A specialist maker of working drones, selling through dealers, needs a quadcopter delivery drone for postal services. It carries small parcels from a district office to villages that a van reaches slowly. Postal staff load it by hand and bring it to the launch site in a small van. They must change the battery, load a parcel and make the aircraft ready for the van without tools. A pilot at a distance needs a steady picture of the ground ahead and of the landing place. Dealers repair it with hand tools and stocked spares.

It flies several times a day, in light rain and dust. Landings are sometimes hard: allow three times the weight. The offices already have chargers for 44.4 V packs.

The maker mills, turns, routes sheet, bends and welds light metal, prints plastics and assembles electronics. Its suppliers cast, forge, extrude, mould plastic and rubber, thermoform, cut by laser and die, grind, coat, and supply composites, motors and circuit boards.

| Target or limit | Value |
|---|---|
| Yearly volume | 200 |
| Payload | 5 kg |
| Largest parcel | 230 × 140 × 100 mm |
| Empty mass with battery | 10.5 kg at most |
| Loaded hover | 15 minutes, a fifth of the charge kept |
| Power in loaded hover | 2,260 W at most |
| Full thrust | at least 1.5 times the loaded weight |
| Span over turning propellers | 1,800 mm at most |
| Size in the van | 600 × 600 × 600 mm at most |
| Camera travel | 130° to each side, 75° down |
| Weather | light rain, 0 to 40 °C |
| Production cost with battery | €7,000 at most |

**Design reasoning**

**What the aircraft has to lift**

My tally of the pieces comes to about 11.85 kg, over the 10.5 kg aim, so I size for the heavier figure. Loaded, that is 16.85 kg or 165 N: 41 N a rotor in hover. Full thrust must reach 1.5 × 165 = 248 N, or 62 N a rotor. A hard landing puts 3 × 165 / 2 = 248 N on each leg. Shedding the surplus 1.35 kg would take lighter, dearer pieces throughout, since the 3.2 kg pack has no charge to spare: does the buyer accept 11.85 kg?

**Rotor size and the van**

| Choice | Taken | Turned down | Why |
|---|---|---|---|
| Propeller | 610 mm | 500 mm | Hover power rises by 610/500, from 2,260 to about 2,760 W |
| Arms in the van | fold down | fold sideways | All tubes lie at one height; the two on each side would claim the same place |
| Blades | fold on pivots | one rigid propeller | Set along a folded arm, its 305 mm radius runs into the ground; set across, it passes the 600 mm limit |
| Battery | slides out at the tail, under the floor | under the canopy | The canopy has four screws; the change must need no tool |

The shafts stand 500 mm from the centre, so neighbours are 707 mm apart and their tips clear by 97 mm. The span is 1,610 mm. The front motors hang under their arms and the rear ones stand on theirs, which puts the rotor planes 109 mm apart.

**Motors and blades**

Each propeller sits directly on an outer-rotor motor. Hover takes 1.15 N m at 3,950 rpm, or 476 W a shaft and 1,900 W for four. The remaining 360 W covers motor and controller losses and the electronics. The motor is rated at 1.2 N m and gives 2 N m at its peak, which I expect to yield 72 N at 5,200 rpm. Two 6800 bearings, preloaded by a wave spring, carry the shaft. A head at one end and a screw at the other hold it both ways, as a hanging motor needs.

A blade pulls an estimated 1,560 N at 5,500 rpm. A steel bush, pressed into the hub's saddle and piloted in its top plate, takes this, and the bolt doesn't. Blades are moulded in glass-filled nylon: two tools serve 1,600 a year, and the cost aim rules out laid-up carbon.

**A fold without play**

The 25 × 22 mm carbon tube has a section modulus of 614 mm³. At the knuckle's mouth, 279 mm from the shaft, 72 N gives 20 N m and 33 MPa.

The fold pin alone would rattle, so a threaded sleeve, M36 × 2, draws the arm's collar against the root's face. I estimate 1,300 N from 6 N m by hand. Tipping about the face's rim takes 1,300 × 0.0163 = 21 N m. Full thrust, less some 0.8 kg of pod, motor and rotor, asks (72 − 8) × 0.315 = 20 N m. Seven turns free the sleeve, and the arm drops 78° onto a rubber buffer.

**Frame, legs and parcel**

Two 2.5 mm plates stand 48 mm apart with the arm roots between them. That depth gives the stiffness, so the cost aim can choose phenolic laminate over carbon sheet.

The legs are the same 25 mm tube. In a hard landing the skid lies 124 mm outboard of the socket's mouth: 248 × 0.124 = 31 N m, or 50 MPa without help from the carrier. A bent brace ties each socket to the upper plate, so neither plate bends alone.

The box hangs from a bar clamped between the legs, which keeps the parcel's weight off the battery tray. Its front opening is 262 × 116 mm. Bolt ends under the roof leave 115 mm of height, and latch studs in the door leave 155 mm of depth. Two toggle latches squeeze a foam seal.

**Camera under the nose**

Three direct-drive motors turn pan, roll and tilt, each rated at 0.05 N m with 0.1 N m peak. Roll carries the 38 g tilt motor 31 mm off its axis: 0.011 N m, plus the arm's share. Hard stops 5° beyond the pan and tilt travel protect the leads, so there are no slip rings. Four dampers of 1.3 N/mm carry about 0.4 kg at 18 Hz; the rotors hover at 66 Hz, so about a twelfth of their shaking should get through. The picture's steadiness is to be tested in flight.

**Power and leads**

The hover needs 2,260 × 0.25 / 0.8 = 706 Wh. A bought 44.4 V, 16 Ah pack holds 710 Wh in 113 × 52 × 283 mm and 3.2 kg. Its contacts lie sunk in slots, bevelled edges let it in one way only, and a sprung plunger locks it. Its voltage suits the offices' chargers; whether their plugs fit its contacts must be asked.

A power board between the plates feeds four arm sockets and five separately fused converters. A switch in the tail works a contactor that cuts only the motors, their controllers and the lamps. Two power leads and a signal lead run inside each arm, coiled to pay out the 18 mm that folding draws. Stators with magnet rings, gimbal motors, speed controllers, camera, radios, flight controller, latches and hinges are bought.

**Materials and processes at 200 a year**

| Pieces | Material | Process | What it asks of the shape |
|---|---|---|---|
| Plates, decks, shelf | phenolic laminate | routed | flat, rounded corners |
| Hull covers, bay walls, gimbal housing | ASA | moulded | draft, even walls |
| Canopy | ASA | thermoformed | leaning sides, no undercut |
| Air scoop, camera ball | ASA, tough resin | printed | small enough to need no tool |
| Arm and leg fittings, motor base, bell cap, hub saddle | aluminium 6061-T6 | milled or turned | reach for the cutter |
| Hub plate, pod lid | 6061-T6, 5052-H32 | laser-cut; hub plate then milled | flat |
| Carrier bar, canopy lugs | aluminium 6061-T6 | sawn and drilled | constant section |
| Motor pod, gimbal arms | aluminium A356 | cast, then milled | machined seats |
| Box, door, braces | aluminium 5052-H32 | laser-cut, bent, box welded | constant sheet thickness |
| Blades, leg tees | PA6-GF30 | moulded | draft, cored eyes |
| Pins, shafts, bushes | stainless steel 303 | turned | round |
| Feet; fold buffers | EPDM rubber | moulded; cut | – |
| Seal, liner | foam | cut | flat |

**Assembly and repair**

1. Build motors, pods and arms on the bench.
2. Screw roots, leg sockets and braces to the lower plate, then close it with the upper plate.
3. Lower the power board through the upper plate; fit the covers.
4. Hang the battery bay, tray, camera and radio deck.
5. Pin and plug in the arms; fit the avionics, then the legs with the carrier, and the box.
6. Add battery, canopy and balanced propellers.

A dealer changes a propeller by four screws. For an arm, the canopy and the avionics plate come off first, to reach its plugs; then its sleeve and pin release it.

**Check against the brief**

| Target | Verdict |
|---|---|
| 200 a year | met by the chosen processes |
| Payload 5 kg | flight to be tested |
| Parcel | met: 262 × 155 × 115 mm clear |
| Empty mass 10.5 kg | missed: about 11.85 kg |
| 15 minutes | to be tested: 710 Wh for 706 needed, no slack; a cold or aged pack will fall short, so hover power must drop or the pack grow |
| 2,260 W | to be tested: the estimate equals the limit, and thinner air at 40 °C adds about 3 %; less mass or wider propellers must make room |
| Thrust 1.5 times | to be tested: 288 / 165 = 1.75 expected |
| Span 1,800 mm | met: 1,610 mm |
| Van size | met: about 500 × 460 × 528 mm |
| Hard landing, 3 times the weight | to be tested: 50 MPa expected in the leg tubes |
| Camera travel | met: 150° to each side, 90° down |
| No tools for battery, parcel, van | battery and parcel met: plunger, latches; van to be tested: each sleeve needs 6 N m by hand |
| Rain, dust, 0 to 40 °C | to be tested; seal, vent membrane and potted controllers serve it, but the motors' cooling holes let dust and water in: if tests show harm, they need screens |
| €7,000 | not costed: every piece must be priced before release; formed canopy, moulded blades and phenolic plates serve it |

The weak spots are these:

- Hover uses 96 % of the motors' rated torque. Their winding heat at 40 °C must be worked out, and a larger motor taken if it is too high.
- The fold joint has only 5 % in hand at full thrust and depends on how hard the user turns the sleeve. If the faces part, the pin still holds the arm against thrust; but once a slack sleeve has worked back, the arm drops when thrust fades, and the aircraft can come down on someone. A catch must lock the turned sleeve, and the joint must be tested with the sleeve barely tightened.
- The slim arms ring near the rotors' speed, so every propeller must be balanced. That leaves the resonance itself: the arm's frequency must be worked out and moved clear, say by a stiffer tube.
- The box's door stands 3.5 mm behind the camera's axis, so straight down it hides the rear half of the view. The pilot needs the whole landing place, so the camera must hang further forward; how far has to be worked out from its angle of view and from the folded front blades, whose tips stand just ahead of the nose, and the balance shifts with it.
- The motor leads have no fuses and rely on the pack's protection. Its cut-off must be checked against what a shorted lead can bear, or fuses added.

Open points, not yet in the model that follows:

- Fold joint: holds up the release.
- View of the landing place: holds up the release.
- Empty mass: the release waits for the buyer's answer.
- Hover power, flight time, motor heat, arm resonance, lead protection, charger plugs and cost: to be settled before release.

design.py (build123d, millimetres) builds the pieces and their assembly, and ends with product, the parts list, where each made piece names the folder of its shop programs. Its other words: bodies: what moves as one, the first standing still; joins: how the copies of a body hold; joints: a tree, each at 0 in the pose drawn; stops: copies that meet at the end of a range; cables: drawn only; order: each copy with the way it comes from, and how far; show: about six seconds of the product at work; carries: the load of its use; yearly: how many are made in a year; spec: the ratings, loads, sizes and flows of such a product; drives: what moves each axis; tools: tool points with their payload; balances: it walks, flies, swims or balances. Part 1 of 4:

FILE: design.py
"""Postal delivery quadcopter: X layout, folding arms, hanging front motors, ball camera and parcel box."""
import math
from functools import cache

from build123d import *


# ---------------------------------------------------------------- layout (the nose points to -y)
ARM_Z, MOTOR_R, FOLD_R = 425, 500, 163
CORNERS = ("front left", "rear left", "rear right", "front right")  # as the pilot on board would name them
ARM_ANGLE = (-45, 45, 135, -135)
HANGING = (True, False, False, True)
BLADE_ANGLE = (266, 45, 187, 297)
CLOCKWISE = (True, False, True, False)
TUBE_D, TUBE_BORE, SKID_D, SKID_BORE = 25, 22, 20, 17
CLEAR = {2: 2.4, 2.5: 2.9, 3: 3.4, 4: 4.5, 5: 5.5}
PITCH = {2: 0.4, 2.5: 0.45, 3: 0.5, 4: 0.7, 5: 0.8, 6: 1}

PLATE_T, BELLY_Z, RIM_Z, TRAY_Z, DECK_Z = 2.5, 399, 449.5, 342.5, 305
FLOOR_Z, ROOF_Z, BAY_Z = BELLY_Z + PLATE_T, RIM_Z + PLATE_T, TRAY_Z + PLATE_T
PLATE_CORNER, HEAD_SINK = 3, 0.3
FRAME_POST_AT = ((34, 138), (98, 44))
BAY_Y, BAY_POST_AT, BOARD_POST_AT, DECK_POST_AT = 23, (59, 68), (60, 13), ((44, -4), (44, 92))
SIDE_SCREW_AT, CHEEK_SCREW_AT, CHIN_SCREW_AT = (116.5, 19), (65, 134), (47, -126)
HARNESS_HOLE_AT, HARNESS_HOLE_D = (76, 37), 14
AVIONICS_OUTLINE, AVIONICS_SCREW_AT, BOARD_WAY, PRESS_NUT_HOLE = ((34, -103), (46, -79), (79, -46), (79, 46), (46, 79)), (55, 55), 3, 4.2
AVIONICS_Z = ROOF_Z + PLATE_T
TRAY_OUTLINE, TRAY_EAR = ((54, -136), (64, -106), (64, 140), (51, 153)), ((64, 54), (82, 63), (99, 63), (99, 81), (82, 81), (64, 90))
DECK_OUTLINE, DECK_EAR = ((60, -14), (78, 10), (78, 104)), ((-58, 104), (-70, 120), (-104, 120), (-104, 98), (-97, 82), (-97, 52), (-78, 48))

# ---------------------------------------------------------------- shells: a quarter of the outline at each height
SHELL_WALL, SEAM, CREASE_Z, SHELL_DRAFT, SHELL_FILLET = 2.5, 0.3, 427, 0.6, 1.3  # the covers are moulded upright, and their facets lean enough to draw
RIM = ((57, 163), (81, 124), (124, 81))
CREASE = ((56, 162), (79, 123), (123, 79))
BELLY = ((55, 152), (72, 112), (112, 72))
CHIN_TOP, CHIN_FOOT = ((55, 152), (72, 112), (74, 107)), ((55, 134), (60, 108), (62, 97))
BADGE, BADGE_DEPTH, BADGE_RAMP = ((27, 412), (37, 360)), 1, 15  # its lower edge runs out in a ramp
FLANK_FACET, FLANK_FIELD_W, FLANK_FIELD_DEPTH = ((108, 76), (112, 55)), 60, 0.8
NOSE_VENTS, NOSE_VENT_PITCH, NOSE_VENT_W, NOSE_VENT_H = 11, 7.5, 4, 4
TOWER_W, TOWER_FLOOR, TOWER_POCKET, RECESS_W, RECESS_TOP = 12.4, 3, 6.8, 8.1, CREASE_Z  # towers and recesses have these widths at the tray's level
CHIN_GATE_AT, CHIN_GATE_RELIEF = (59.6, -103), 4.5  # a hole in the tray clears the scar of the nose's gate
CHIN_BOSS_D, CHIN_BOSS_H, CHIN_RIB, INSERT_HOLE, INSERT_DEPTH = 8.4, 8.5, 1.5, 4, 6.5
BAY_HALF, BAY_LENGTH, BAY_WALL, BAY_RIB, BAY_RIB_PITCH, BAY_FLARE = 54.5, 234, 2, 8, 15, (3, 10)
BAY_RIBS, BAY_EAR, BAY_EAR_T, BAY_POST_HOLE, BAY_DRAFT = 15, 9.5, 2.4, 6.4, 1.5

BATTERY_W, BATTERY_H, BATTERY_FRONT, BATTERY_BACK = 108, 52, -120, 163
BATTERY_KEY, BEZEL_W, BEZEL_L = 6, 113, 10  # only the bevelled edges pass under the bay's lips, and the bezel doesn't enter: the pack goes in one way
CONTACT_X, CONTACT_Z, CONTACT_L, CONTACT_FLOAT = 10, (32, 44), 12, 1  # the pack's live contacts lie sunk in two slots, and the blades stand on the airframe
CUSHION_X, CUSHION_W, CUSHION_L, CUSHION_T = 40, 12, 60, 3  # foam under the lower plate, squeezed to 2, holds the pack down on its tray
PLUNGER_Y, PLUNGER_D, PLUNGER_REACH, PLUNGER_TRAVEL, PLUNGER_FLANGE, PLUNGER_SCREW_X = 142, 6, 5, 6, 4, 14  # its pin stands in the pack's case and locks it home

# Canopy rows: y, height of the ridge, then x and z of the dome's flank, the valley and the shoulder's crease.
CANOPY = (
    (-166, 456, (27, 456), (49, 456), (63, 453)),
    (-140, 480, (33, 478), (61, 472), (76, 462)),
    (-105, 502, (37, 497), (71, 487), (90, 474)),
    (-70, 517, (36, 509), (70, 498), (100, 485)),
    (-35, 527, (33, 515), (64, 502), (107, 494)),
    (0, 530, (31, 515), (61, 501), (111, 501)),
    (35, 527, (30, 513), (59, 499), (116, 501)),
    (75, 517, (28, 505), (56, 493), (126, 489)),
    (110, 501, (27, 493), (53, 485), (128, 474)),
    (140, 479, (27, 476), (51, 472), (128, 457)),
    (166, 455, (27, 455), (50, 454), (128, 441)),
)
CANOPY_WALL, CANOPY_DROP, CANOPY_DRAFT, CANOPY_BAND, CANOPY_CORNER, SHOULDER_LEAN = 1.6, 1.35, 3, 9, 4, 18  # the wall at the rim, and over the top
CANOPY_WAIST, CANOPY_PEAK, FORE_HORN, AFT_HORN = (114, 30, 466), (91, 24, 502), (103, -45, 487), (81, 124, 466)  # corners of a flank's flat facets
SCOOP, SCOOP_CORNER, SCOOP_LOW, SCOOP_FLOOR = ((0, -36), (30, 25), (0, 38), (-30, 25)), 5, 507, 514  # its floor lies level with its side corners, where rain runs off
MEMBRANE_D, MEMBRANE_T, MEMBRANE_Y = 28, 0.3, 10  # it lets the hull breathe through the scoop and keeps water out
LUG_W, LUG_H, LUG_BACK, LUG_FRONT, LUG_SCREW_Z, LUG_SCREW_AT = 16, 5, 4, 6.25, 2.5, -4.5

# ---------------------------------------------------------------- arm fold (x along the arm from the pin, z from the tube's axis)
ROOT_W, ROOT_BACK, ROOT_SKIN, ROOT_NOSE, ROOT_CHIN, ROOT_BROW = 36, -65, -18, 8, -19, 15
ROOT_LOW, ROOT_HIGH = FLOOR_Z - ARM_Z, RIM_Z - ARM_Z
ROOT_SCREW_AT, ROOT_TAP_DEPTH, ROOT_DRILL_DEPTH = ((-59, 12), (-59, -12), (-44, 12), (-44, -12)), 9, 12.5
ROOT_WINDOW, ROOT_POCKET_DEPTH = (-42.5, 0.5, 33, 24), 2.5
ROOT_POCKETS = ((-12, 7.5, 5.5, 10), (-4.5, 7.5, 5.5, 10), (3, 7.5, 5.5, 10), (-10, -2.5, 9.5, 6), (1.25, -2.5, 9, 6), (-11.25, -13.5, 7, 12))
PIN_D, PIN_Z, PIN_PLAY, PIN_HEAD_D, PIN_HEAD_H = 6, -13, 0.03, 9, 1.5
# The sleeve is a union nut: its greased thread runs on the root, and its lip draws the knuckle's collar against the root's face.
# 6 N m by hand give 1300 N, which keep the faces shut up to 21 N m; full thrust asks 20.
LOCK_D, LOCK_PITCH, LOCK_CHAMFER, LOCK_RELIEF_D, LOCK_RELIEF_W, LOCK_TURNS, JOINT_X = 36, 2, 1.2, 33.2, 3.15, 7, 22
COLLAR_D, SLEEVE_BORE, DRAG_X, DRAG_CORD, DRAG_BORE = 32.6, 32.85, 41, 1.5, 30  # an O-ring in the collar keeps the sleeve from turning or sliding by itself
DRAG_GROOVE_D, DRAG_GROOVE_W = 30.4, 2
LOCK_CORE, LEAD_IN_ANGLE = 33.85, 15  # the greased ring passes under the thread's crests, and a cone leads it into the sleeve's bore
TONGUE_W, TONGUE_PLAY, LUG_R, EYE_BORE, FOLDED = 20, 0.2, 6, 6.1, 78  # the tongue's heel stops the fold before a propeller meets the parcel box
PLUG_BORE, BORE_CHAMFER = 18, 0.8  # the arm's XT60 passes through knuckle and root
BUFFER_W, BUFFER_H, BUFFER_T, BUFFER_SINK, BUFFER_Z = 16, 9, 4, 3, -15  # it brakes the lug, pads the stop and keeps a folded arm from swinging
COLLAR_END, NECK_D, NECK_END, TUBE_START, BOND_GAP, DOWEL_X, DOWEL_L, DOWEL_HOLE = 44, 29.5, 58, 25, 0.15, 35, 6, 2.98
SLEEVE_START, SLEEVE_RIM, SLEEVE_END, SLEEVE_AF, SLEEVE_RIM_AF, SLEEVE_D = 9, 15, 51, 40.5, 43, 45
FLUTES, FLUTE_R, FLUTE_DEPTH, FLUTE_PITCH = 5, 5.2, 0.5, 3

# ---------------------------------------------------------------- motor pod (origin where tube and shaft cross, +z toward the propeller)
MOTOR_D, POD_W, POD_LOW, POD_WALL, DISC_LOW, DISC_HIGH, BASE_Z, BASE_D = 75, 38, -15.5, 2.5, 15.5, 26.5, 18, 69
SOCKET_D, SOCKET_MOUTH, TUBE_END, POD_NECK = 31, -99, -56, -38
CLAMP_RIB_X, CLAMP_SCREW_X, CLAMP_Y, CLAMP_RIB_D, CLAMP_HALF, CLAMP_SEAT, SLIT_W = (-93, -80, -67), (-93, -80), 16.5, 8.5, 12, 8, 1.5
POD_KEY_X, POD_KEY_Z, POD_KEY_BOSS_D = -74, -17, 10  # a screw through the tube's wall sets the motor upright
MOTOR_SCREW_AT, MOTOR_BOSS_D, MOTOR_BOSS_Z, MOTOR_SEAT_Z = (19, 22.5), 9, -10, -7.5
POD_FOOT = ((5, -8), (20, -23), (44, -23), (44, -8))
POD_BANDS, POD_BAND_D, POD_SOLE_W = ((-99, -97.5), (-78, -70)), 32.6, 20
POD_BLEND = ((-60, 14, 15), (-50, 24, 16.4), (-43, 29, 19.6), (-37, 30, 25))  # x, width and height of the neck, where it sweeps up to the disc
POD_ROOM = (-35, 32)
AIR_VENT_AT, AIR_VENT_D = (7, 25), 11  # cooling air passes through disc and motor base, up between the windings and out of the bell
LID_X, LID_L, LID_W, LID_T, LID_SCREW_AT, LID_WINDOW = -8, 36, 24, 1, (14, 8), (20, 14)
LAMP_Z, LAMP_H, LAMP_W = 1, 21, 9
ESC_L, ESC_W, ESC_H = 44, 30, 13

# ---------------------------------------------------------------- motor and hub
FLANGE_TOP, STATOR_Z, STATOR_H, STATOR_D, STATOR_BORE, BASE_TOP = 22.5, 27, 13, 62, 24, 42
BASE_VENT_R, BASE_VENT_D, SLOTS, MAGNETS = 22, 13, 24, 28
SHAFT_D, BEARING_D, BEARING_W, INNER_RING_D, SHIM_T = 10, 19, 5, 12.9, 0.5  # bearing 6800, sealed
# The upper bearing locates the shaft. The lower one slides in its seat until a wave spring has preloaded the pair; then its retaining compound sets.
BEARING_SEAT, SLIDING_SEAT = BEARING_D - 0.01, BEARING_D + 0.02
WAVE_D, WAVE_BORE, WAVE_T, WAVE_FREE, WAVE_ROOM, WAVE_PRESS = 18.6, 14.6, 0.4, 2.1, 1.6, 0.15
CAP_Z, CAP_TOP, CAP_RIM, CAP_PAD_D, CAP_SPIGOT, RING_BORE = 42.5, 47, 44, 32, 40.2, 69
CAP_VENT_R, CAP_VENT_D, CAP_VENTS, PILOT_D, PILOT_H = 24.5, 10, 10, 14, 2
HUB_L, HUB_W, SADDLE_T, HUB_BLOCK, HUB_CORNER, HUB_PLATE_T, HUB_PCD, HUB_SCREW_SEAT, HUB_HEAD_ROOM = 77, 25, 4, 24, 2, 2.5, 22, 6, 6
# A blade pulls 800 N in loaded hover and 1560 N at 5500 rpm: 28 and 55 MPa at the hole of its eye, 19 and 33 in its neck, against 110 for the moist nylon.
BLADE_PIVOT, EYE_D, EYE_T, EYE_DRAFT, EYE_NECK, EYE_PLAY, BLADE_SWING = 26, 25, 7, 1, (10, 20), 0.2, 97
BUSH_D, BUSH_PRESS, BUSH_HEAD_D, BUSH_SINK, BUSH_PILOT = 8, 0.02, 11, 1.3, 1.2  # the bush is pressed into the saddle and piloted in the plate: both take the pull, the bolt none
CORD_D, CORD_CIRCLE, EYE_BOSS_D, GROOVE_W, EYE_WEB = 2, 16, 14.2, 2.7, 4.1  # the eye is cored from both faces; an O-ring 14 x 2 on its boss, squeezed 18 %, rubs on the saddle
GATE_FLAT = 0.3 - EYE_D / 2
BUSH_Z = CAP_TOP + SADDLE_T
BUSH_H = EYE_PLAY + EYE_T + SHIM_T
BLADE_Z = BUSH_Z + EYE_PLAY + EYE_T / 2
# Blade rows: distance from the pivot, y and z of the leading edge, chord, pitch angle, thickness.
BLADE = (
    (14, 11, 0, 21, 0, 4.5), (26, 12.5, 0.8, 26, 6, 4.5), (40, 15, 3.1, 38, 14, 4.4), (56, 18, 5, 51, 17, 4.2),
    (85, 19.5, 5.8, 51, 15, 3.7), (120, 19.5, 6.2, 47, 12.5, 3.1), (160, 18, 6.6, 42, 10.5, 2.6), (200, 15.5, 6.6, 36, 9, 2.2),
    (235, 12, 5.8, 30, 8, 1.9), (258, 8, 4.6, 25, 7, 1.7), (272, 2.5, 3.2, 18, 7, 1.5), (279, -4, 1.8, 11, 7, 1.3),
)
TRAILING_EDGE = 0.9

# ---------------------------------------------------------------- legs (origin on the skid's axis, z up the leg)
SKID_X, SKID_Z, SKID_L, SPLAY = 232, 18, 360, 20
LEG_START, LEG_END, LEG_MOUTH, LEG_FLANGE = 11, 396, 363, 392
LEG_REACH = (BELLY_Z - SKID_Z) / math.cos(math.radians(SPLAY))
LEG_FLANGE_X, LEG_FLANGE_W, LEG_SCREW_X, LEG_SCREW_Y = (-24, 16), 44, (80, 102), 17.5
# A bent brace under each socket's screws ties it to the upper plate, so that a landing's moment bends neither plate
BRACE_T, BRACE_R, BRACE_X, BRACE_FOOT, BRACE_HEAD, BRACE_TAPER, BRACE_SCREW_AT = 2, 2, 70, (107, 48), (90, 24), (12, 36), (84, 6.5)
EAR_X, EAR_W, EAR_SCREW_AT, SAW_D = -24, 15, (-19, 371), 40
TEE_L, TEE_H, TEE_WALL, TEE_GAP, TEE_WEB, TEE_DRAFT = 72, 47, 2.7, 0.5, 3, 1.5
TEE_WEB_SCREW_AT, TEE_CROSS_Z = (20.5, 18), (0, 37)
FOOT_D, FOOT_L, FOOT_END, FOOT_GRIP = 2 * SKID_Z, 37, 6, 0.4
CLAMP_AT, CLAMP_L, CLAMP_D, CLAMP_GAP, CLAMP_EAR, CLAMP_TONGUE, CLAMP_TONGUE_L = 183, 22, 32, 0.5, 24, -29, 15
CLAMP_PLAY = 0.2  # slack, the halves open by twice this inside the bar, and the leg slides through
CLAMP_OUTER_SCREW_AT, CLAMP_INNER_SCREW_AT = (20, 5.5), (-24, 3.7)
BAR_W, BAR_H, BAR_WALL, BAR_END, BOX_BOLT_X, CRUSH_D = 20, 25, 1.5, -17, 65, 8

# ---------------------------------------------------------------- parcel box
BOX_W, BOX_H, BOX_Z, BOX_FRONT, BOX_BACK, BOX_T, BOX_CORNER, BOX_RETURN, FRAME_W = 280, 134, 37, -78, 82, 1, 5, 22, 9
BOX_TOP, BOX_MID = BOX_Z + BOX_H, BOX_Z + BOX_H / 2
DOOR_T, DOOR_BACK, SEAL_T, SEAL_EDGE = 1.5, -80, 3, 1.2  # firm closed-cell foam, squeezed to 2: 190 N on the two bails, 5 N to lift a lever
LINER_W, LINER_T = 260, FRAME_W - BOX_T  # level with the sill, so that a parcel slides out
LINER_L, LINER_Y, LINER_CORNER, LINER_HOLE = BOX_BACK - BOX_FRONT - 2 * BOX_T - 1, (BOX_FRONT + BOX_BACK) / 2, 6, 8
DOOR_FACE = DOOR_BACK - DOOR_T
DOUBLER_L, DOUBLER_W, DOUBLER_T = 170, 70, 1.5
HINGE_X, HINGE_Y, HINGE_Z, HINGE_W, HINGE_L, LEAF_T = 99, -83.5, 33.5, 32, 39, 1.5
HINGE_RIVET_AT = ((-10, 15), (10, 15), (0, 30))
LATCH_X, LEVER_PIVOT, BAIL_PIVOT, BAIL_BAR, BAIL_W, BAIL_WIRE = 104, (-89, 162), (-90.5, 153), (-84, 176), 20, 2  # the bail leans 16 degrees, its eye lies 10 past centre
KEEPER_T, KEEPER_BACK, HOOK_R, HOOK_FLARE, HOOK_L = 2, -50, 1.5, 28, 5.5
LATCH_STUD_Z, STUD_L, KEEPER_SCREW_Y, LATCH_SETTING, CLINCH_HOLE = (133, 145), 7, (-68, -57), 3, 4.2  # slots set the bail's pull and the seal's squeeze

# ---------------------------------------------------------------- gimbal (origin at the ball's centre, lens toward -y)
BALL_Y, BALL_Z, BALL_R, BALL_WALL, BALL_SPLIT, BALL_FLAT = -85, 241, 41.5, 2, 23.5, 35
PAN, ROLL, TILT = -5, 50, 65
PAN_TRAVEL, ROLL_TRAVEL, TILT_DOWN, TILT_UP = 150, 50, 90, 25
GM_D, GM_H, GM_STATOR_PCD, GM_ROTOR_PCD, GM_BORE, GM_RINGS = 32, 14, 22, 16, 6, (7.5, 10)
YOKE_T, PAN_IN, ROLL_IN, TILT_BACK, STRAP_W, STRAP_T, STRAP_EDGE, STRAP_KNEE, STRAP_BEND = 6.5, 45, 50, 37.5, 17, 6, 2.5, 27, 10
CAN_D, CAN_EDGE, REGISTER_D, REGISTER_H = 34, 3, GM_D + 0.1, 1.5  # a yoke ends in two round cans, whose registers centre the motors
LEAD_BUSH_D, LEAD_HOLE, LEAD_WAY_W, LEAD_WAY_L, LEAD_WAY_DEPTH = 8, 8.1, 8, 18, 2.5  # the leads leave a rotor through a bush, and pass under the next stator to its shaft
# Pan and tilt have no slip ring: hard stops, a little past the controller's range, keep their leads from being wound up
STOP_OVERRUN = 5
PAN_STOP_R, PAN_POST_D, PAN_POST_H, PAN_RIB_W, PAN_RIB_H = 22.5, 6, 13, 2, 4  # a post on the pan arm meets a rib under the housing
TILT_STOP_R, TILT_LUG_W, TILT_LUG_H, TILT_LUG_ARC = 19.5, 3, 4.5, 12  # two lugs on the ball's cover meet the roll arm's strap
BALL_SCREW_AT, BALL_SCREW_SEAT, CAMERA_HALF, CAMERA_SCREW_AT = (18, 22), 2, 17, ((-4, 6), (8, -6))
LENS_D, LENS_LIP_D, LENS_Y, LENS_STEP_Y, WINDOW_D, WINDOW_Y, WINDOW_T = 39, 43, -37.5, -34, 34, -28.5, 1.5
SIDE_CAP, BALL_SEAM_X, BALL_SEAM_Y, BALL_SEAM_R = ((38, -41), (34, -43.5)), 33.5, 3, 0.45  # the cap's two steps: diameter and x
HOUSING_W, HOUSING_H, HOUSING_WALL, HOUSING_SQUARE, HOUSING_DRAFT, DAMPER_AT, DAMPER_H = 54, 21.5, 3, 45, 2.5, (38, 22), 12
# Hollow silicone dampers of 35 Shore A carry the gimbal at 18 Hz and the flight controller at 28; the rotors hover at 55 to 65 Hz.
DAMPER_D, DAMPER_NECK, DAMPER_END, GIMBAL_DAMPER_WALL, PILOT_DAMPER_WALL = 13, 8, 1.5, 0.8, 0.5
HOUSING_Z = BALL_Z + PAN_IN + YOKE_T + GM_H

BOARD_HALF, BOARD_FLAT, BOARD_T, BOARD_POST_H, LEAD_PAD_AT = 68, 20, 2, 10, (9, 56)
BOARD_OUTLINE = ((BOARD_FLAT, BOARD_HALF), (BOARD_HALF, BOARD_FLAT))
PILOT_PLUG_X, COIL_PLUG_AT, GIMBAL_PLUG_AT, RADIO_PLUG_AT, COMPUTER_PLUG_AT = 50, (22, 47), (44, -20), (44, 20), (36, 11)
OUTLET_R, XT60_W, XT60_H, XT60_PITCH, XT60_REACH = 62, 15.6, 8.2, 7.2, 15.4
BOARD_Z = FLOOR_Z + BOARD_POST_H
PILOT_SCREW_AT, GNSS_Y, SHELF_POST_AT, SHELF_H = (16, 28), -74, (27, 20), 25
RELAY_Y, RELAY_SCREW_X, SOCKET_SCREW_AT, SWITCH_Z, SWITCH_D, SWITCH_HOLE = 100, 27, (20, BATTERY_FRONT - 8), 438.5, 12, 12.4
COMPUTER_AT, COMPUTER_SCREW_AT = (24, 44), (29, 24.5)
RADIO_AT, MODEM_AT, RADIO_SCREW_AT = (36, 44), (-38, 44), (20, 13)
PADDLE_L, ROD_L, SMA_HOLE, KNUCKLE_DROP = 150, 74, 6.5, 18
# Antenna rows: x, y, the underside of its plate, the way it swings out, and its lean. The left rod hangs from the tray, clear above its paddle.
ANTENNA_AT = {"left paddle": (68, 95, DECK_Z, 15, 31), "right paddle": (-94, 110, DECK_Z, 180, 2), "left rod": (90, 72, TRAY_Z, 0, 34), "right rod": (-88, 66, DECK_Z, 180, 0)}

UP = (Align.CENTER, Align.CENTER, Align.MIN)
DOWN = (Align.CENTER, Align.CENTER, Align.MAX)
FLIP = Rot(180, 0, 0)
CUT = Mode.SUBTRACT


# ================================================================ sketch and feature helpers
def four(x, y, about=(0, 0)):
    return [(about[0] + i * x, about[1] + j * y) for i in (1, -1) for j in (1, -1)]


def pair(x, y):
    return [(x, y), (-x, y)]


def circle_of(radius, count, start=0):
    return [(radius * math.cos(a := math.radians(start + 360 * k / count)), radius * math.sin(a)) for k in range(count)]


def mirrored(half):
    return [*half, *((-x, y) for x, y in reversed(half))]


def all_round(quarter):
    """A closed outline, anticlockwise, from its corners in the first quadrant."""
    return mirrored([*((x, -y) for x, y in quarter), *reversed(quarter)])


def inset(points, by):
    """An anticlockwise outline moved inward, with mitred corners."""
    moved = []
    for a, b, c in zip([points[-1], *points], points, [*points[1:], points[0]]):
        n, m = (Vector(p[1] - q[1], q[0] - p[0]).normalized() for p, q in ((a, b), (b, c)))
        moved.append(tuple(Vector(b) + (n + m) * (by / (1 + n.dot(m))))[:2])
    return moved


def outline(points, corner=0):
    with BuildSketch() as sketch:
        Polygon(*points, align=None)
        if corner:
            fillet(sketch.vertices(), corner)
    return sketch.sketch


def faceted(levels):
    """A ruled solid through outlines, each at its height."""
    return Solid.make_loft([Wire.make_polygon([(x, y, z) for x, y in points]) for z, points in levels], ruled=True)


def even(rows, count):
    """Rows at even steps of their first column, on curves that pass through the given ones without overshoot."""
    rates = [[(v - u) / (b[0] - a[0]) for u, v in zip(a, b)] for a, b in zip(rows, rows[1:])]
    slopes = [rates[0], *([2 * p * q / (p + q) if p * q > 0 else 0 for p, q in zip(a, b)] for a, b in zip(rates, rates[1:])), rates[-1]]
    out = []
    for i in range(count):
        at = rows[0][0] + (rows[-1][0] - rows[0][0]) * i / (count - 1)
        k = max(j for j in range(len(rows) - 1) if rows[j][0] <= at)
        h = rows[k + 1][0] - rows[k][0]
        t = (at - rows[k][0]) / h
        out.append([(1 + 2 * t) * (1 - t) ** 2 * a + t * (1 - t) ** 2 * h * p + t * t * (3 - 2 * t) * b + t * t * (t - 1) * h * q for a, b, p, q in zip(rows[k], rows[k + 1], slopes[k], slopes[k + 1])])
    return out


def turned(profile, axis=Axis.Z):
    """A solid of revolution from (radius, position along the axis)."""
    with BuildPart() as part:
        with BuildSketch(Plane.XZ):
            Polygon(*(p if axis == Axis.Z else p[::-1] for p in profile), align=None)
        revolve(axis=axis)
    return part.part


def rounds(points, d, low, high, plane=Plane.XY, mode=Mode.ADD):
    """Cylinders at points of a plane, from low to high along its normal."""
    with Locations(*(plane.location * Pos(u, v, low) for u, v in points)):
        Cylinder(d / 2, high - low, align=UP, mode=mode)


def holes(points, d, low, high, plane=Plane.XY):
    rounds(points, d, low, high, plane, CUT)


def countersinks(points, z, d=3, plane=Plane.XY):
    """For ISO 10642 heads, which end a little under z."""
    head, high = HEADS["ISO10642"][d]
    with Locations(*(plane.location * Pos(x, y, z) for x, y in points)):
        Cone(d / 2, head / 2 + HEAD_SINK, high + HEAD_SINK, align=DOWN, mode=CUT)


def block(x, y, z, mode=Mode.ADD):
    with Locations((x[0], y[0], z[0])):
        Box(x[1] - x[0], y[1] - y[0], z[1] - z[0], align=Align.MIN, mode=mode)


def both(half):
    return -half, half


# ================================================================ plates
def on_arms(points):
    """Points of an arm root, seen from above, on all four arms."""
    return [tuple((Rot(0, 0, a) * Pos(FOLD_R + x, y)).position)[:2] for a in ARM_ANGLE for x, y in points]


INNER_POSTS, OUTER_POSTS = (four(*at) for at in FRAME_POST_AT)
FRAME_POSTS, RELAY_SCREWS = INNER_POSTS + OUTER_POSTS, pair(RELAY_SCREW_X, RELAY_Y)
BAY_POSTS, CHIN_SCREWS, PLUNGER_SCREWS = four(*BAY_POST_AT, about=(0, BAY_Y)), pair(*CHIN_SCREW_AT), pair(PLUNGER_SCREW_X, PLUNGER_Y)
DECK_POSTS = [p for at in DECK_POST_AT for p in pair(*at)]
LEG_SCREWS = [p for x in LEG_SCREW_X for p in four(x, LEG_SCREW_Y)]
DAMPERS = four(*DAMPER_AT, about=(0, BALL_Y))
BELLY_SUNK = INNER_POSTS + RELAY_SCREWS  # no head stands in the battery's way
TRAY_SUNK = DAMPERS + DECK_POSTS + PLUNGER_SCREWS
SHELF_POSTS = four(*SHELF_POST_AT, about=(0, GNSS_Y))
RADIO_SCREWS = [(x + s * RADIO_SCREW_AT[0], y + s * RADIO_SCREW_AT[1]) for x, y in (RADIO_AT, MODEM_AT) for s in (1, -1)]
COMPUTER_SCREWS = four(*COMPUTER_SCREW_AT, about=COMPUTER_AT)


def plate(shape, drilled, windows=(), sunk=()):
    """A routed plate. drilled: {diameter: points}; windows: (x, y, width, length, corner)."""
    with BuildPart() as part:
        with BuildSketch():
            add(shape)
            for x, y, width, length, corner in windows:
                with Locations((x, y)):
                    RectangleRounded(width, length, corner, mode=CUT)
        extrude(amount=PLATE_T)
        for d, points in drilled.items():
            holes(points, d, 0, PLATE_T)
        if sunk:
            countersinks(sunk, PLATE_T)
    return part.part


def make_lower_plate():
    """Its countersunk face, here on top, looks down on the battery."""
    m3 = [*FRAME_POSTS, *BAY_POSTS, *four(*BOARD_POST_AT), *RELAY_SCREWS, *pair(*SOCKET_SCREW_AT)]
    drilled = {CLEAR[3]: m3, CLEAR[4]: on_arms(ROOT_SCREW_AT) + LEG_SCREWS, HARNESS_HOLE_D: four(*HARNESS_HOLE_AT)}
    with BuildSketch() as shape:
        add(outline(inset(all_round((*BELLY[:2], *FLANK_FACET)), SHELL_WALL + 0.5), PLATE_CORNER))
        with Locations(*four(*CHEEK_SCREW_AT)):
            Circle(TOWER_W / 2, mode=CUT)
    return plate(shape.sketch, drilled, [(0, SOCKET_SCREW_AT[1], 24, 12, 4), (0, 0, 56, 80, 10)], BELLY_SUNK)


def make_upper_plate():
    """The power board goes in and out through its middle."""
    shape = outline(inset(all_round(RIM), CANOPY_WALL + 0.5), PLATE_CORNER) - outline(inset(all_round(BOARD_OUTLINE), -BOARD_WAY), PLATE_CORNER)
    drilled = {CLEAR[3]: [*FRAME_POSTS, *four(*SIDE_SCREW_AT), *four(*CHEEK_SCREW_AT), *four(*BRACE_SCREW_AT)], CLEAR[4]: on_arms(ROOT_SCREW_AT), PRESS_NUT_HOLE: four(*AVIONICS_SCREW_AT)}
    return plate(shape, drilled, [(0, RELAY_Y + 2, 68, 42, 8), (0, GNSS_Y - SHELF_POST_AT[1], 66, 12, 4)])


def make_avionics_plate():
    windows = [(PILOT_PLUG_X, 0, 32, 68, 8), (-PILOT_PLUG_X, 0, 32, 68, 8), (0, 56, 56, 28, 8), (0, GNSS_Y + 4, 34, 44, 8)]
    return plate(outline(mirrored(AVIONICS_OUTLINE), PLATE_CORNER), {CLEAR[3]: [*four(*AVIONICS_SCREW_AT), *four(*PILOT_SCREW_AT), *SHELF_POSTS]}, windows)


def antenna_holes(level):
    return [(x, y) for x, y, z, *_ in ANTENNA_AT.values() if z == level]


def make_battery_tray():
    slots = [(x, y, 14, 44, 5) for x in (-24, 0, 24) for y in (-18, 38, 94)]
    edge, drilled = mirrored(TRAY_OUTLINE), {CLEAR[3]: BAY_POSTS + CHIN_SCREWS + TRAY_SUNK, SMA_HOLE: antenna_holes(TRAY_Z), CHIN_GATE_RELIEF: [CHIN_GATE_AT]}
    drilled.setdefault(PLUNGER_D + 0.5, []).append((0, PLUNGER_Y))
    return plate(outline([*edge[:2], *TRAY_EAR, *edge[2:]], PLATE_CORNER), drilled, slots, TRAY_SUNK)


def make_radio_deck():
    drilled = {CLEAR[3]: DECK_POSTS + RADIO_SCREWS, CLEAR[2.5]: COMPUTER_SCREWS, SMA_HOLE: antenna_holes(DECK_Z)}
    edge = mirrored(DECK_OUTLINE)
    return plate(outline([*edge[:3], *DECK_EAR, *edge[4:]], PLATE_CORNER), drilled, [(0, 88, 56, 16, 6), (0, 1, 56, 14, 6)])


def make_gimbal_plate():
    shape = outline(all_round([(DAMPER_AT[0] + 7, HOUSING_W / 2 + 2)]), 6)
    return plate(shape, {CLEAR[3]: four(*DAMPER_AT) + four(HOUSING_SQUARE / 2, HOUSING_SQUARE / 2)})


def make_receiver_shelf():
    shape = outline(all_round([(SHELF_POST_AT[0] + 6, SHELF_POST_AT[1] + 6)]), 6)
    return plate(shape, {CLEAR[3]: four(*SHELF_POST_AT) + pair(15, 0)})


# ================================================================ shells
def waist(wall=0.0):
    """The faceted body between the two plates; with a wall, the room inside it."""
    past = bool(wall)
    body = faceted([(z, inset(all_round(q), wall)) for z, q in ((BELLY_Z - past, BELLY), (CREASE_Z, CREASE), (RIM_Z + past, RIM))])
    tip, a, b = Vector(*CREASE[2], CREASE_Z), *(Vector(*p, BELLY_Z) for p in FLANK_FACET)
    out = (b - tip).cross(a - tip).normalized()
    for at, normal in zip(four(tip.X, tip.Y), four(out.X, out.Y)):
        body = body.split(Plane((*at, tip.Z), z_dir=(*normal, out.Z)).offset(-wall), keep=Keep.BOTTOM)
    return body


def chin(wall=0.0):
    """The part of the nose that closes the battery bay."""
    levels = []
    for z, side in ((BAY_Z - bool(wall), CHIN_FOOT), (BELLY_Z + bool(wall), CHIN_TOP)):
        points = inset(mirrored([(x, -y) for x, y in side]), wall)
        levels.append((z, [(x, y + 2 * wall * (k in (2, 3))) for k, (x, y) in enumerate(points)]))
    return faceted(levels)


def between_roots(heading):
    """The drafted wedge between two neighbouring arm roots."""
    apexes = [(z, (ROOT_W / 2 + SEAM + (z - BELLY_Z) * math.tan(math.radians(SHELL_DRAFT))) * math.sqrt(2)) for z in (300, 500)]
    return faceted([(z, [(apex, 0), (apex + 200, -200), (apex + 200, 200)]) for z, apex in apexes]).rotate(Axis.Z, heading)


def facing(x, y):
    """The way that the side or the cheek at x, y looks."""
    (x0, y0), (x1, y1), _ = RIM
    heading = math.degrees(math.atan2(x1 - x0, y0 - y1)) * (abs(y) > y1)
    return math.copysign(heading if x > 0 else 180 - heading, y)


SIDE_SCREWS, CHEEK_SCREWS = [(SIDE_SCREW_AT[0], y) for y in both(SIDE_SCREW_AT[1])], pair(CHEEK_SCREW_AT[0], -CHEEK_SCREW_AT[1])


def drafted_slots(screws, width, start, end, mode=Mode.ADD):
    """A slot from each screw outward, which narrows from one height to another."""
    for x, y in screws:
        with BuildSketch(Plane(Pos(x, y, start) * Rot(0, 0, facing(x, y)) * Rot(180 * (end < start), 0, 0))) as slot:
            SlotCenterPoint((10, 0), (20, 0), width)
        extrude(slot.sketch, abs(end - start), taper=SHELL_DRAFT, mode=mode)


def towers(screws):
    """Round each screw stands a hollow tower, with a floor for the head; it bears on the upper plate."""
    with BuildPart() as part:
        drafted_slots(screws, TOWER_W, BAY_Z, RIM_Z)
        drafted_slots(screws, TOWER_POCKET, RIM_Z, RECESS_TOP + TOWER_FLOOR, CUT)
    return part.part


def upright_corners(room, heading):
    """The long, sharp edges of the room behind a cover, which are that cover's inside corners."""
    normals, outward = {}, Vector(1, 0).rotate(Axis.Z, heading)
    for face in room.faces():
        for edge in face.edges():
            if edge.bounding_box().size.Z > 10 and edge.center().dot(outward) > BELLY[2][0]:
                normals.setdefault(edge, []).append(face.normal_at(edge @ 0.5))
    return [edge for edge, (a, b) in normals.items() if a.get_angle(b) > 40]


def cover_room(screws, heading):
    hull, screw_towers = waist(SHELL_WALL), towers(screws)
    with BuildPart() as room:
        add(hull)
        add(screw_towers, mode=CUT)
        fillet(upright_corners(room.part, heading), SHELL_FILLET)
    return room.part


def recesses(screws):
    """Channels for the screws' heads, open to the outside, and the holes above them."""
    drafted_slots(screws, RECESS_W, BAY_Z, RECESS_TOP, CUT)
    holes(screws, CLEAR[3], RECESS_TOP, RECESS_TOP + TOWER_FLOOR)


def side_skin():
    """The side panel before it is hollowed; so also nose_skin and tail_skin."""
    wall = waist() & between_roots(0)
    slope = Plane(origin=(CREASE[2][0], 0, CREASE_Z), x_dir=(0, 1, 0), z_dir=(CREASE_Z - BELLY_Z, 0, BELLY[2][0] - CREASE[2][0]))
    with BuildPart() as part:
        add(wall)
        recesses(SIDE_SCREWS)
        with BuildSketch(slope.offset(-FLANK_FIELD_DEPTH)):
            with Locations((0, -2)):
                Rectangle(FLANK_FIELD_W, 40, align=(Align.CENTER, Align.MAX))
        extrude(amount=2, taper=-45, mode=CUT)
    return part.part


def make_side_panel():
    return side_skin() - cover_room(SIDE_SCREWS, 0)


def nose_skin():
    wall, (top_x, top_z), (foot_x, foot_z) = waist() & between_roots(-90), *BADGE
    lean = (CHIN_TOP[0][1] - CHIN_FOOT[0][1]) / (BELLY_Z - BAY_Z)
    face = Plane(origin=(0, -BELLY[0][1], BELLY_Z), x_dir=(1, 0, 0), z_dir=(0, -1, -lean))
    badge = faceted([(up - BADGE_DEPTH, mirrored([(foot_x + up, foot_z - BELLY_Z - up / math.tan(math.radians(BADGE_RAMP))), (top_x + up, top_z - BELLY_Z + up)])) for up in (0, 3)])
    with BuildPart() as part:
        add(chin())
        add(wall)
        recesses(CHEEK_SCREWS)
        add(badge.moved(face.location), mode=CUT)
        with BuildSketch(Plane.XY.offset(BAY_Z)):
            with Locations((0, -CHIN_FOOT[0][1])):
                with GridLocations(NOSE_VENT_PITCH, 0, NOSE_VENTS, 1):
                    Rectangle(NOSE_VENT_W, 4 * SHELL_WALL)
        extrude(amount=NOSE_VENT_H, taper=3, mode=CUT)
        holes(CHIN_SCREWS, INSERT_HOLE, BAY_Z, BAY_Z + INSERT_DEPTH)
    return part.part


def nose_room():
    """It leaves two ribbed bosses for heat-set inserts, which are screwed up from the tray."""
    waist_room, chin_room, screw_towers = waist(SHELL_WALL), chin(SHELL_WALL), towers(CHEEK_SCREWS)
    with BuildPart() as room:
        add(waist_room)
        add(chin_room)
        add(screw_towers, mode=CUT)
        fillet(upright_corners(room.part, -90), SHELL_FILLET)
        for x, y in CHIN_SCREWS:
            with BuildSketch(Plane.XY.offset(BAY_Z)):
                with Locations((x, y)):
                    Circle(CHIN_BOSS_D / 2)
            extrude(amount=CHIN_BOSS_H, taper=1, mode=CUT)
            for heading in (-90, 0 if x > 0 else 180):
                with BuildSketch(Plane(Pos(x, y, BAY_Z) * Rot(0, 0, heading))):
                    Rectangle(12, CHIN_RIB + 0.2, align=(Align.MIN, Align.CENTER))
                extrude(amount=CHIN_BOSS_H - 2, taper=1, mode=CUT)
    return room.part


def make_nose_cover():
    return nose_skin() - nose_room()


BAND_LEAN = math.atan2(RIM[0][1] - CREASE[0][1], RIM_Z - CREASE_Z)
SWITCH_SEAT = Pos(0, (RIM_Z - SWITCH_Z) * math.tan(BAND_LEAN) - RIM[0][1], SWITCH_Z) * Rot(90 + math.degrees(BAND_LEAN), 0, 0)


def tail_skin():
    wall = waist() & between_roots(-90)
    with BuildPart() as part:
        add(wall)
        recesses(CHEEK_SCREWS)
    return part.part


def make_tail_cover():
    skin, room = tail_skin(), cover_room(CHEEK_SCREWS, -90)
    with BuildPart() as part:
        add(skin)
        add(room, mode=CUT)
        holes([(0, 0)], SWITCH_HOLE, -5, 5, Plane(SWITCH_SEAT))  # safety switch
    return part.part


BAY_TOP, BAY_SHOULDER = BELLY_Z - BAY_Z - 0.2, BATTERY_H - BATTERY_KEY
BAY_HOLES = [(BAY_POST_AT[0], y) for y in both(BAY_POST_AT[1])]


def along_bay(section, beyond=0.0):
    """A section drawn along the bay's side, rounded under the lip, and flared at both ends to lead the pack in."""
    (flare, run), end = BAY_FLARE, BAY_LENGTH / 2
    stations = ((-end - beyond, flare * (1 + beyond / run)), (run - end, 0), (end - run, 0), (end + beyond, flare * (1 + beyond / run)))
    with BuildSketch() as profile:
        Polygon(*section, align=None)
        if root := [v for v in profile.vertices() if math.hypot(v.X, v.Y - BAY_SHOULDER) < 0.01]:
            fillet(root, BAY_WALL)
    return Solid.make_loft([Pos(BAY_HALF + out, y) * Rot(90, 0, 0) * profile.wire() for y, out in stations], ruled=True)


def bay_moulding():
    """A ribbed wall with a 45 degree lip over the battery's bevel, and a groove and two ears for each post."""
    lip = BAY_WALL + 1 - (BAY_TOP - BAY_SHOULDER)
    wall = along_bay(((0, 0), (BAY_WALL, 0), (BAY_WALL, BAY_SHOULDER + 1), (lip, BAY_TOP), (-BATTERY_KEY, BAY_TOP), (-BATTERY_KEY, BATTERY_H), (0, BAY_SHOULDER)))
    back = Plane.YZ.offset(BAY_HALF + BAY_WALL)
    with BuildPart() as ribs:
        with BuildSketch(back):
            Rectangle(BAY_RIB_PITCH * BAY_RIBS - 2 * BAY_WALL, BAY_SHOULDER, align=(Align.CENTER, Align.MIN))
        extrude(amount=BAY_RIB - BAY_WALL, taper=BAY_DRAFT)
        with BuildSketch() as plan:
            with Locations(Pos(BAY_HALF + BAY_WALL, 0) * Rot(0, 0, -90)):
                Rectangle(BAY_LENGTH, 1, align=(Align.CENTER, Align.MAX))
                with GridLocations(BAY_RIB_PITCH, 0, BAY_RIBS, 1):
                    Trapezoid(BAY_WALL, BAY_RIB - BAY_WALL, 90 - BAY_DRAFT, align=(Align.CENTER, Align.MIN))
            fillet(plan.vertices().group_by(Axis.X)[1].sort_by(Axis.Y)[1:-1], BAY_WALL / 2)
        extrude(amount=BAY_SHOULDER, mode=Mode.INTERSECT)
    with BuildPart() as part:
        add(wall)
        holes(BAY_HOLES, BAY_POST_HOLE, BAY_EAR_T, BAY_SHOULDER - BAY_EAR_T)
        add(ribs.part)
        with BuildSketch(back):
            with Locations((0, BAY_SHOULDER / 2)):
                with GridLocations(round(2 * BAY_POST_AT[1] / BAY_RIB_PITCH) * BAY_RIB_PITCH, BAY_SHOULDER - BAY_EAR_T, 2, 2):
                    Rectangle(BAY_RIB_PITCH + BAY_WALL, BAY_EAR_T)
        extrude(amount=BAY_EAR - BAY_WALL, taper=BAY_DRAFT)
    return part.part


def make_bay_wall():
    moulding = bay_moulding()
    with BuildPart() as part:
        add(moulding)
        holes(BAY_HOLES, BAY_POST_HOLE, 0, BAY_TOP)
    return part.part


def canopy_hood(drop, wall):
    """One convex nose with a ridge, which parts into a dome and two creased shoulders."""
    sections, foot = [], RIM_Z - 12
    for y, ridge, *rest in even([(y, ridge, *(v for p in half for v in p)) for y, ridge, *half in CANOPY], 16):
        half = [(0, ridge), *zip(rest[::2], rest[1::2])]
        half.append((half[-1][0] + (half[-1][1] - foot) * math.tan(math.radians(SHOULDER_LEAN)), foot))
        right, left = ([Vector(side * x * (1 - wall / 130), y * (1 - wall / 500), z - drop) for x, z in half] for side in (1, -1))
        domes = [Edge.make_spline(points, parameters=[0, 1, 2]) for points in (right[:3], left[2::-1])]
        sections.append(Wire([domes[0], *Wire.make_polygon([*right[2:], *left[:1:-1]], close=False).edges(), domes[1]]))
    return Solid.make_loft(sections)


def facet(a, b, c, drop):
    """The plane through three corners, looking up, and lowered by the drop."""
    normal = (Vector(b) - Vector(a)).cross(Vector(c) - Vector(a))
    return Plane(a, z_dir=normal * math.copysign(1, normal.Z)).offset(-drop)


@cache
def canopy_form(drop=0.0, wall=0.0):
    """The canopy as one solid: the hood and two horns, trimmed by the rim's band and the flanks' facets. With a drop and a wall, the room under it."""
    slope, low = math.tan(math.radians(CANOPY_DRAFT)), -8 if wall else SEAM
    skirt = faceted([(RIM_Z + h, inset(all_round(RIM), wall + h * slope)) for h in (low, 90)])
    skirt = skirt.fillet(CANOPY_CORNER - wall, [edge for edge in skirt.edges() if abs(edge.center().Y) > RIM[0][1] - 10 and edge.bounding_box().size.Z > 1])
    cheek, fore, aft = ((x, y, RIM_Z + CANOPY_BAND) for x, y in inset(all_round(RIM), CANOPY_BAND * slope)[1:4])
    horn = Solid.make_box(60, 160, 45, Plane((RIM[1][0], -RIM[1][1], RIM_Z - 10))).split(facet(cheek, fore, FORE_HORN, drop), Keep.BOTTOM)
    flank = side = Solid.make_box(100, 400, 120, Plane((RIM[0][0], -200, RIM_Z - 20)))
    for corners in ((fore, aft, CANOPY_WAIST), (fore, CANOPY_WAIST, CANOPY_PEAK), (CANOPY_WAIST, aft, CANOPY_PEAK)):
        flank = flank.split(facet(*corners, drop), Keep.TOP)
    shoulder = side.split(facet(CANOPY_PEAK, aft, AFT_HORN, drop), Keep.TOP)
    trim = skirt.cut(flank, shoulder, flank.mirror(Plane.YZ), shoulder.mirror(Plane.YZ))
    return (canopy_hood(drop, wall).fuse(horn, horn.mirror(Plane.YZ)) & trim).clean().solid()


def canopy_lugs():
    """Where each lug stands: on a cheek screw, its +x square to the rim."""
    return [Pos(x, y, ROOF_Z) * Rot(0, 0, facing(x, y)) for x, y in four(*CHEEK_SCREW_AT)]


def canopy_screws():
    """Where each screw's head bears on the rim, +z outward."""
    (x0, y0), (x1, y1), _ = RIM
    reach = (Vector(x0, y0) - Vector(CHEEK_SCREW_AT)).dot(Vector(y0 - y1, x1 - x0).normalized())
    reach -= (PLATE_T + LUG_SCREW_Z - 2.8) * math.tan(math.radians(CANOPY_DRAFT))
    return [lug * Pos(reach, LUG_SCREW_AT, LUG_SCREW_Z) * Rot(0, 90, 0) for lug in canopy_lugs()]


def make_canopy():
    skin, room, screws, mouth = canopy_form(), canopy_form(CANOPY_DROP, CANOPY_WALL), canopy_screws(), outline(SCOOP, SCOOP_CORNER)
    with BuildPart() as part:
        add(skin)
        add(room, mode=CUT)
        extrude(mouth.moved(Pos(0, 0, SCOOP_LOW - 10)), 50, mode=CUT)
        with Locations(*screws):
            Cylinder(CLEAR[2.5] / 2, 6, mode=CUT)
    return part.part


def make_air_scoop():
    room, mouth = canopy_form(CANOPY_DROP + 0.15, CANOPY_WALL), outline(SCOOP, SCOOP_CORNER)
    rim = outline(inset(list(SCOOP), -4), SCOOP_CORNER + 4)
    with BuildPart() as part:
        extrude(rim.moved(Pos(0, 0, SCOOP_LOW)), 40)
        add(room, mode=Mode.INTERSECT)
        extrude(mouth.moved(Pos(0, 0, SCOOP_FLOOR)), 40, mode=CUT)
        for x in (-6, 0, 6):
            block((x - 1.5, x + 1.5), (MEMBRANE_Y - 6, MEMBRANE_Y + 6), (SCOOP_LOW, SCOOP_FLOOR), CUT)
    return part.part


def make_canopy_lug():
    with BuildPart() as part:
        block((-LUG_BACK, LUG_FRONT), both(LUG_W / 2), (0, LUG_H))
        holes([(0, 0)], 3, 0, LUG_H)
        holes([(LUG_SCREW_AT, LUG_SCREW_Z)], 2.5, -LUG_BACK, LUG_FRONT, Plane.YZ)
    return part.part

# ================================================================ arm fold
ROOT_PROFILE = ((ROOT_BACK, ROOT_LOW), (ROOT_SKIN, ROOT_LOW), (ROOT_NOSE, ROOT_CHIN), (JOINT_X, ROOT_CHIN), (JOINT_X, ROOT_W / 2), (ROOT_NOSE - 1.5, ROOT_W / 2), (ROOT_NOSE - 5, ROOT_BROW),
                (ROOT_SKIN, ROOT_BROW), (ROOT_SKIN, ROOT_HIGH), (ROOT_BACK, ROOT_HIGH))


def root_side():
    """The root's side view, before its barrel is turned."""
    with BuildSketch(Plane.XZ) as side:
        Polygon(*ROOT_PROFILE, align=None)
        fillet([v for v in side.vertices() if abs(v.Y - ROOT_BROW) < 0.01], 6.2)
        with Locations(ROOT_WINDOW[:2]):
            RectangleRounded(*ROOT_WINDOW[2:], 6.2, mode=CUT)
    return side.sketch


def make_arm_root():
    side = root_side()
    r, relief, bore = LOCK_D / 2, LOCK_RELIEF_D / 2, PLUG_BORE / 2
    barrel = turned([(0, ROOT_NOSE), (relief, ROOT_NOSE), (relief, THREAD_START), (r, THREAD_START), (r, JOINT_X - LOCK_CHAMFER), (r - LOCK_CHAMFER, JOINT_X), (0, JOINT_X)], Axis.X)
    mouth = turned([(0, FORK_FLOOR - BORE_CHAMFER), (bore, FORK_FLOOR - BORE_CHAMFER), (bore + BORE_CHAMFER, FORK_FLOOR), (0, FORK_FLOOR)], Axis.X)
    with BuildPart() as part:
        extrude(side, ROOT_W / 2, both=True)
        for at in (ROOT_W / 2 - ROOT_POCKET_DEPTH, -ROOT_W / 2):
            with BuildSketch(Plane.XZ.offset(at)):
                for x, z, width, height in ROOT_POCKETS:
                    with Locations((x, z)):
                        RectangleRounded(width, height, 1.7)
            extrude(amount=ROOT_POCKET_DEPTH, mode=CUT)
        block((ROOT_NOSE, JOINT_X), both(ROOT_W), both(ROOT_W), CUT)
        add(barrel)
        with BuildSketch(Plane.YZ.offset(FORK_FLOOR)):
            with Locations((0, -20)):
                SlotCenterToCenter(40, TONGUE_W + TONGUE_PLAY, rotation=90)
        extrude(amount=40, mode=CUT)
        holes([(0, 0)], PLUG_BORE, ROOT_BACK, 0, Plane.YZ)
        add(mouth, mode=CUT)
        with BuildSketch(Plane.YZ.offset(FORK_FLOOR)):
            with Locations((0, BUFFER_Z)):
                SlotOverall(BUFFER_W, BUFFER_H)
        extrude(amount=-BUFFER_SINK, mode=CUT)
        holes([(0, PIN_Z)], PIN_D, *both(ROOT_W), Plane.XZ)
        for d, depth in ((4, ROOT_TAP_DEPTH), (3.3, ROOT_DRILL_DEPTH)):
            holes(ROOT_SCREW_AT, d, ROOT_LOW, ROOT_LOW + depth)
            holes(ROOT_SCREW_AT, d, ROOT_HIGH - depth, ROOT_HIGH)
    return part.part


FORK_FLOOR, THREAD_START = -LUG_R - 0.05, ROOT_NOSE + LOCK_RELIEF_W


def make_fold_buffer():
    with BuildPart() as part:
        with BuildSketch():
            SlotOverall(BUFFER_W - 0.2, BUFFER_H - 0.2)
        extrude(amount=BUFFER_T)
    return part.part


def on_heel(along):
    """x and z of a point of the tongue's heel, so far from where it leaves the lug."""
    return tuple(Vector(along, -LUG_R).rotate(Axis.Z, FOLDED - 90) + Vector(0, PIN_Z))[:2]


def tongue_side():
    """A strap with a round lug, over which the leads bend, and a heel that lies on the fork's floor when the arm is folded."""
    with BuildSketch(Plane.XZ) as side:
        with BuildLine():
            Polyline(on_heel(0), on_heel(JOINT_X), (JOINT_X, on_heel(JOINT_X)[1]), (JOINT_X, PIN_Z + LUG_R), (0, PIN_Z + LUG_R))
            ThreePointArc((0, PIN_Z + LUG_R), (-LUG_R, PIN_Z), on_heel(0))
        make_face()
    return side.sketch


MOUTH_SWEEP = 7.3  # radius on which the chamfer of the knuckle's bore is swept, over its upper half


def make_arm_knuckle():
    bore, r, neck, groove = (TUBE_D + BOND_GAP) / 2, COLLAR_D / 2, NECK_D / 2, DRAG_GROOVE_D / 2
    near, far = DRAG_X - DRAG_GROOVE_W / 2, DRAG_X + DRAG_GROOVE_W / 2
    blank = turned([(0, -LUG_R), (SLEEVE_D / 2, -LUG_R), (SLEEVE_D / 2, ROOT_NOSE), (r, ROOT_NOSE), (r, near), (groove, near), (groove, far), (r, far), (r, COLLAR_END - 0.3), (r - 0.3, COLLAR_END),
                    (neck, COLLAR_END), (neck, NECK_END - 0.8), (neck - 0.8, NECK_END), (bore + 0.5, NECK_END), (bore, NECK_END - 0.5), (bore, TUBE_START), (0, TUBE_START)], Axis.X)
    tongue, edge = tongue_side(), PLUG_BORE / 2 + BORE_CHAMFER
    with BuildPart() as part:
        extrude(tongue, TONGUE_W / 2, both=True)
        block((JOINT_X, NECK_END), both(LOCK_D), both(LOCK_D))
        add(blank, mode=Mode.INTERSECT)
        holes([(0, 0)], PLUG_BORE, -LUG_R, TUBE_START, Plane.YZ)
        with BuildSketch():
            Polygon((JOINT_X, MOUTH_SWEEP), (JOINT_X + edge - MOUTH_SWEEP, MOUTH_SWEEP), (JOINT_X, edge), align=None)
        revolve(axis=Axis.X, revolution_arc=180, mode=CUT)
        with Locations(*(Pos(JOINT_X, y) * Rot(0, 90, 0) for y in both(MOUTH_SWEEP))):
            Cone(edge - MOUTH_SWEEP, 0, edge - MOUTH_SWEEP, align=UP, mode=CUT)
        holes([(0, PIN_Z)], EYE_BORE, *both(TONGUE_W), Plane.XZ)  # wider than the pin, so that the joint's faces seat
        holes([(DOWEL_X, 0)], DOWEL_HOLE, *both(r))
    return part.part


SLEEVE_THREAD = (SLEEVE_START, JOINT_X + 0.5)
LEAD_IN_X = SLEEVE_THREAD[1] + LOCK_RELIEF_W
LEAD_IN_END = LEAD_IN_X + (LOCK_CORE - SLEEVE_BORE) / 2 / math.tan(math.radians(LEAD_IN_ANGLE))


def sleeve_grip():
    """Eight flats, every other one fluted."""
    with BuildSketch() as grip:
        RegularPolygon(SLEEVE_AF / 2, 8, major_radius=False, rotation=22.5)
        with PolarLocations(SLEEVE_AF / 2 + FLUTE_R - FLUTE_DEPTH, 4):
            with GridLocations(0, FLUTE_PITCH, 1, FLUTES):
                Circle(FLUTE_R, mode=CUT)
    return grip.sketch


def make_lock_sleeve():
    grip = Plane.YZ.offset(SLEEVE_RIM) * sleeve_grip()
    (start, end), r, rim, neck, bore = SLEEVE_THREAD, LOCK_D / 2, SLEEVE_D / 2, NECK_D / 2 + 0.15, SLEEVE_BORE / 2
    blank = turned([(r + 0.5, start), (rim - 0.8, start), (rim, start + 0.8), (rim, COLLAR_END - 2), (neck + 2.5, SLEEVE_END), (neck, SLEEVE_END), (neck, COLLAR_END), (bore, COLLAR_END),
                    (bore, LEAD_IN_END), (LOCK_CORE / 2, LEAD_IN_X), (r + 0.2, LEAD_IN_X), (r + 0.2, end), (r, end), (r, start + 0.5)], Axis.X)
    with BuildPart() as part:
        with BuildSketch(Plane.YZ.offset(SLEEVE_START)):
            RegularPolygon(SLEEVE_RIM_AF / 2, 8, major_radius=False, rotation=22.5)
        extrude(amount=SLEEVE_RIM - SLEEVE_START)
        extrude(grip, SLEEVE_END - SLEEVE_RIM)
        add(blank, mode=Mode.INTERSECT)
    return part.part


PIN_L, PIN_TAP = ROOT_W - 0.2, 8


def make_fold_pin():
    r, head = (PIN_D - PIN_PLAY) / 2, PIN_HEAD_D / 2
    return turned([(0, PIN_HEAD_H), (head - 0.4, PIN_HEAD_H), (head, PIN_HEAD_H - 0.4), (head, 0), (r, 0), (r, 0.3 - PIN_L), (r - 0.3, -PIN_L), (2, -PIN_L), (2, PIN_TAP - PIN_L),
                   (1.65, PIN_TAP - PIN_L), (1.65, PIN_TAP + 2.5 - PIN_L), (0, PIN_TAP + 3.1 - PIN_L)])


def carbon_tube(d, bore, length, cross=(), plane=Plane.YZ):
    with BuildPart() as part:
        rounds([(0, 0)], d, 0, length)
        holes([(0, 0)], bore, 0, length)
        for z, hole in cross:
            holes([(0, z)], hole, *both(d), plane)
    return part.part


ARM_TUBE_L, LEG_TUBE_L, SKID_TUBE_L = MOTOR_R + TUBE_END - FOLD_R - TUBE_START, LEG_END - LEG_START, SKID_L - 2 * FOOT_END


def make_arm_tube():
    return carbon_tube(TUBE_D, TUBE_BORE, ARM_TUBE_L, [(DOWEL_X - TUBE_START, 3), (ARM_TUBE_L + POD_KEY_X - TUBE_END, 3.1)])
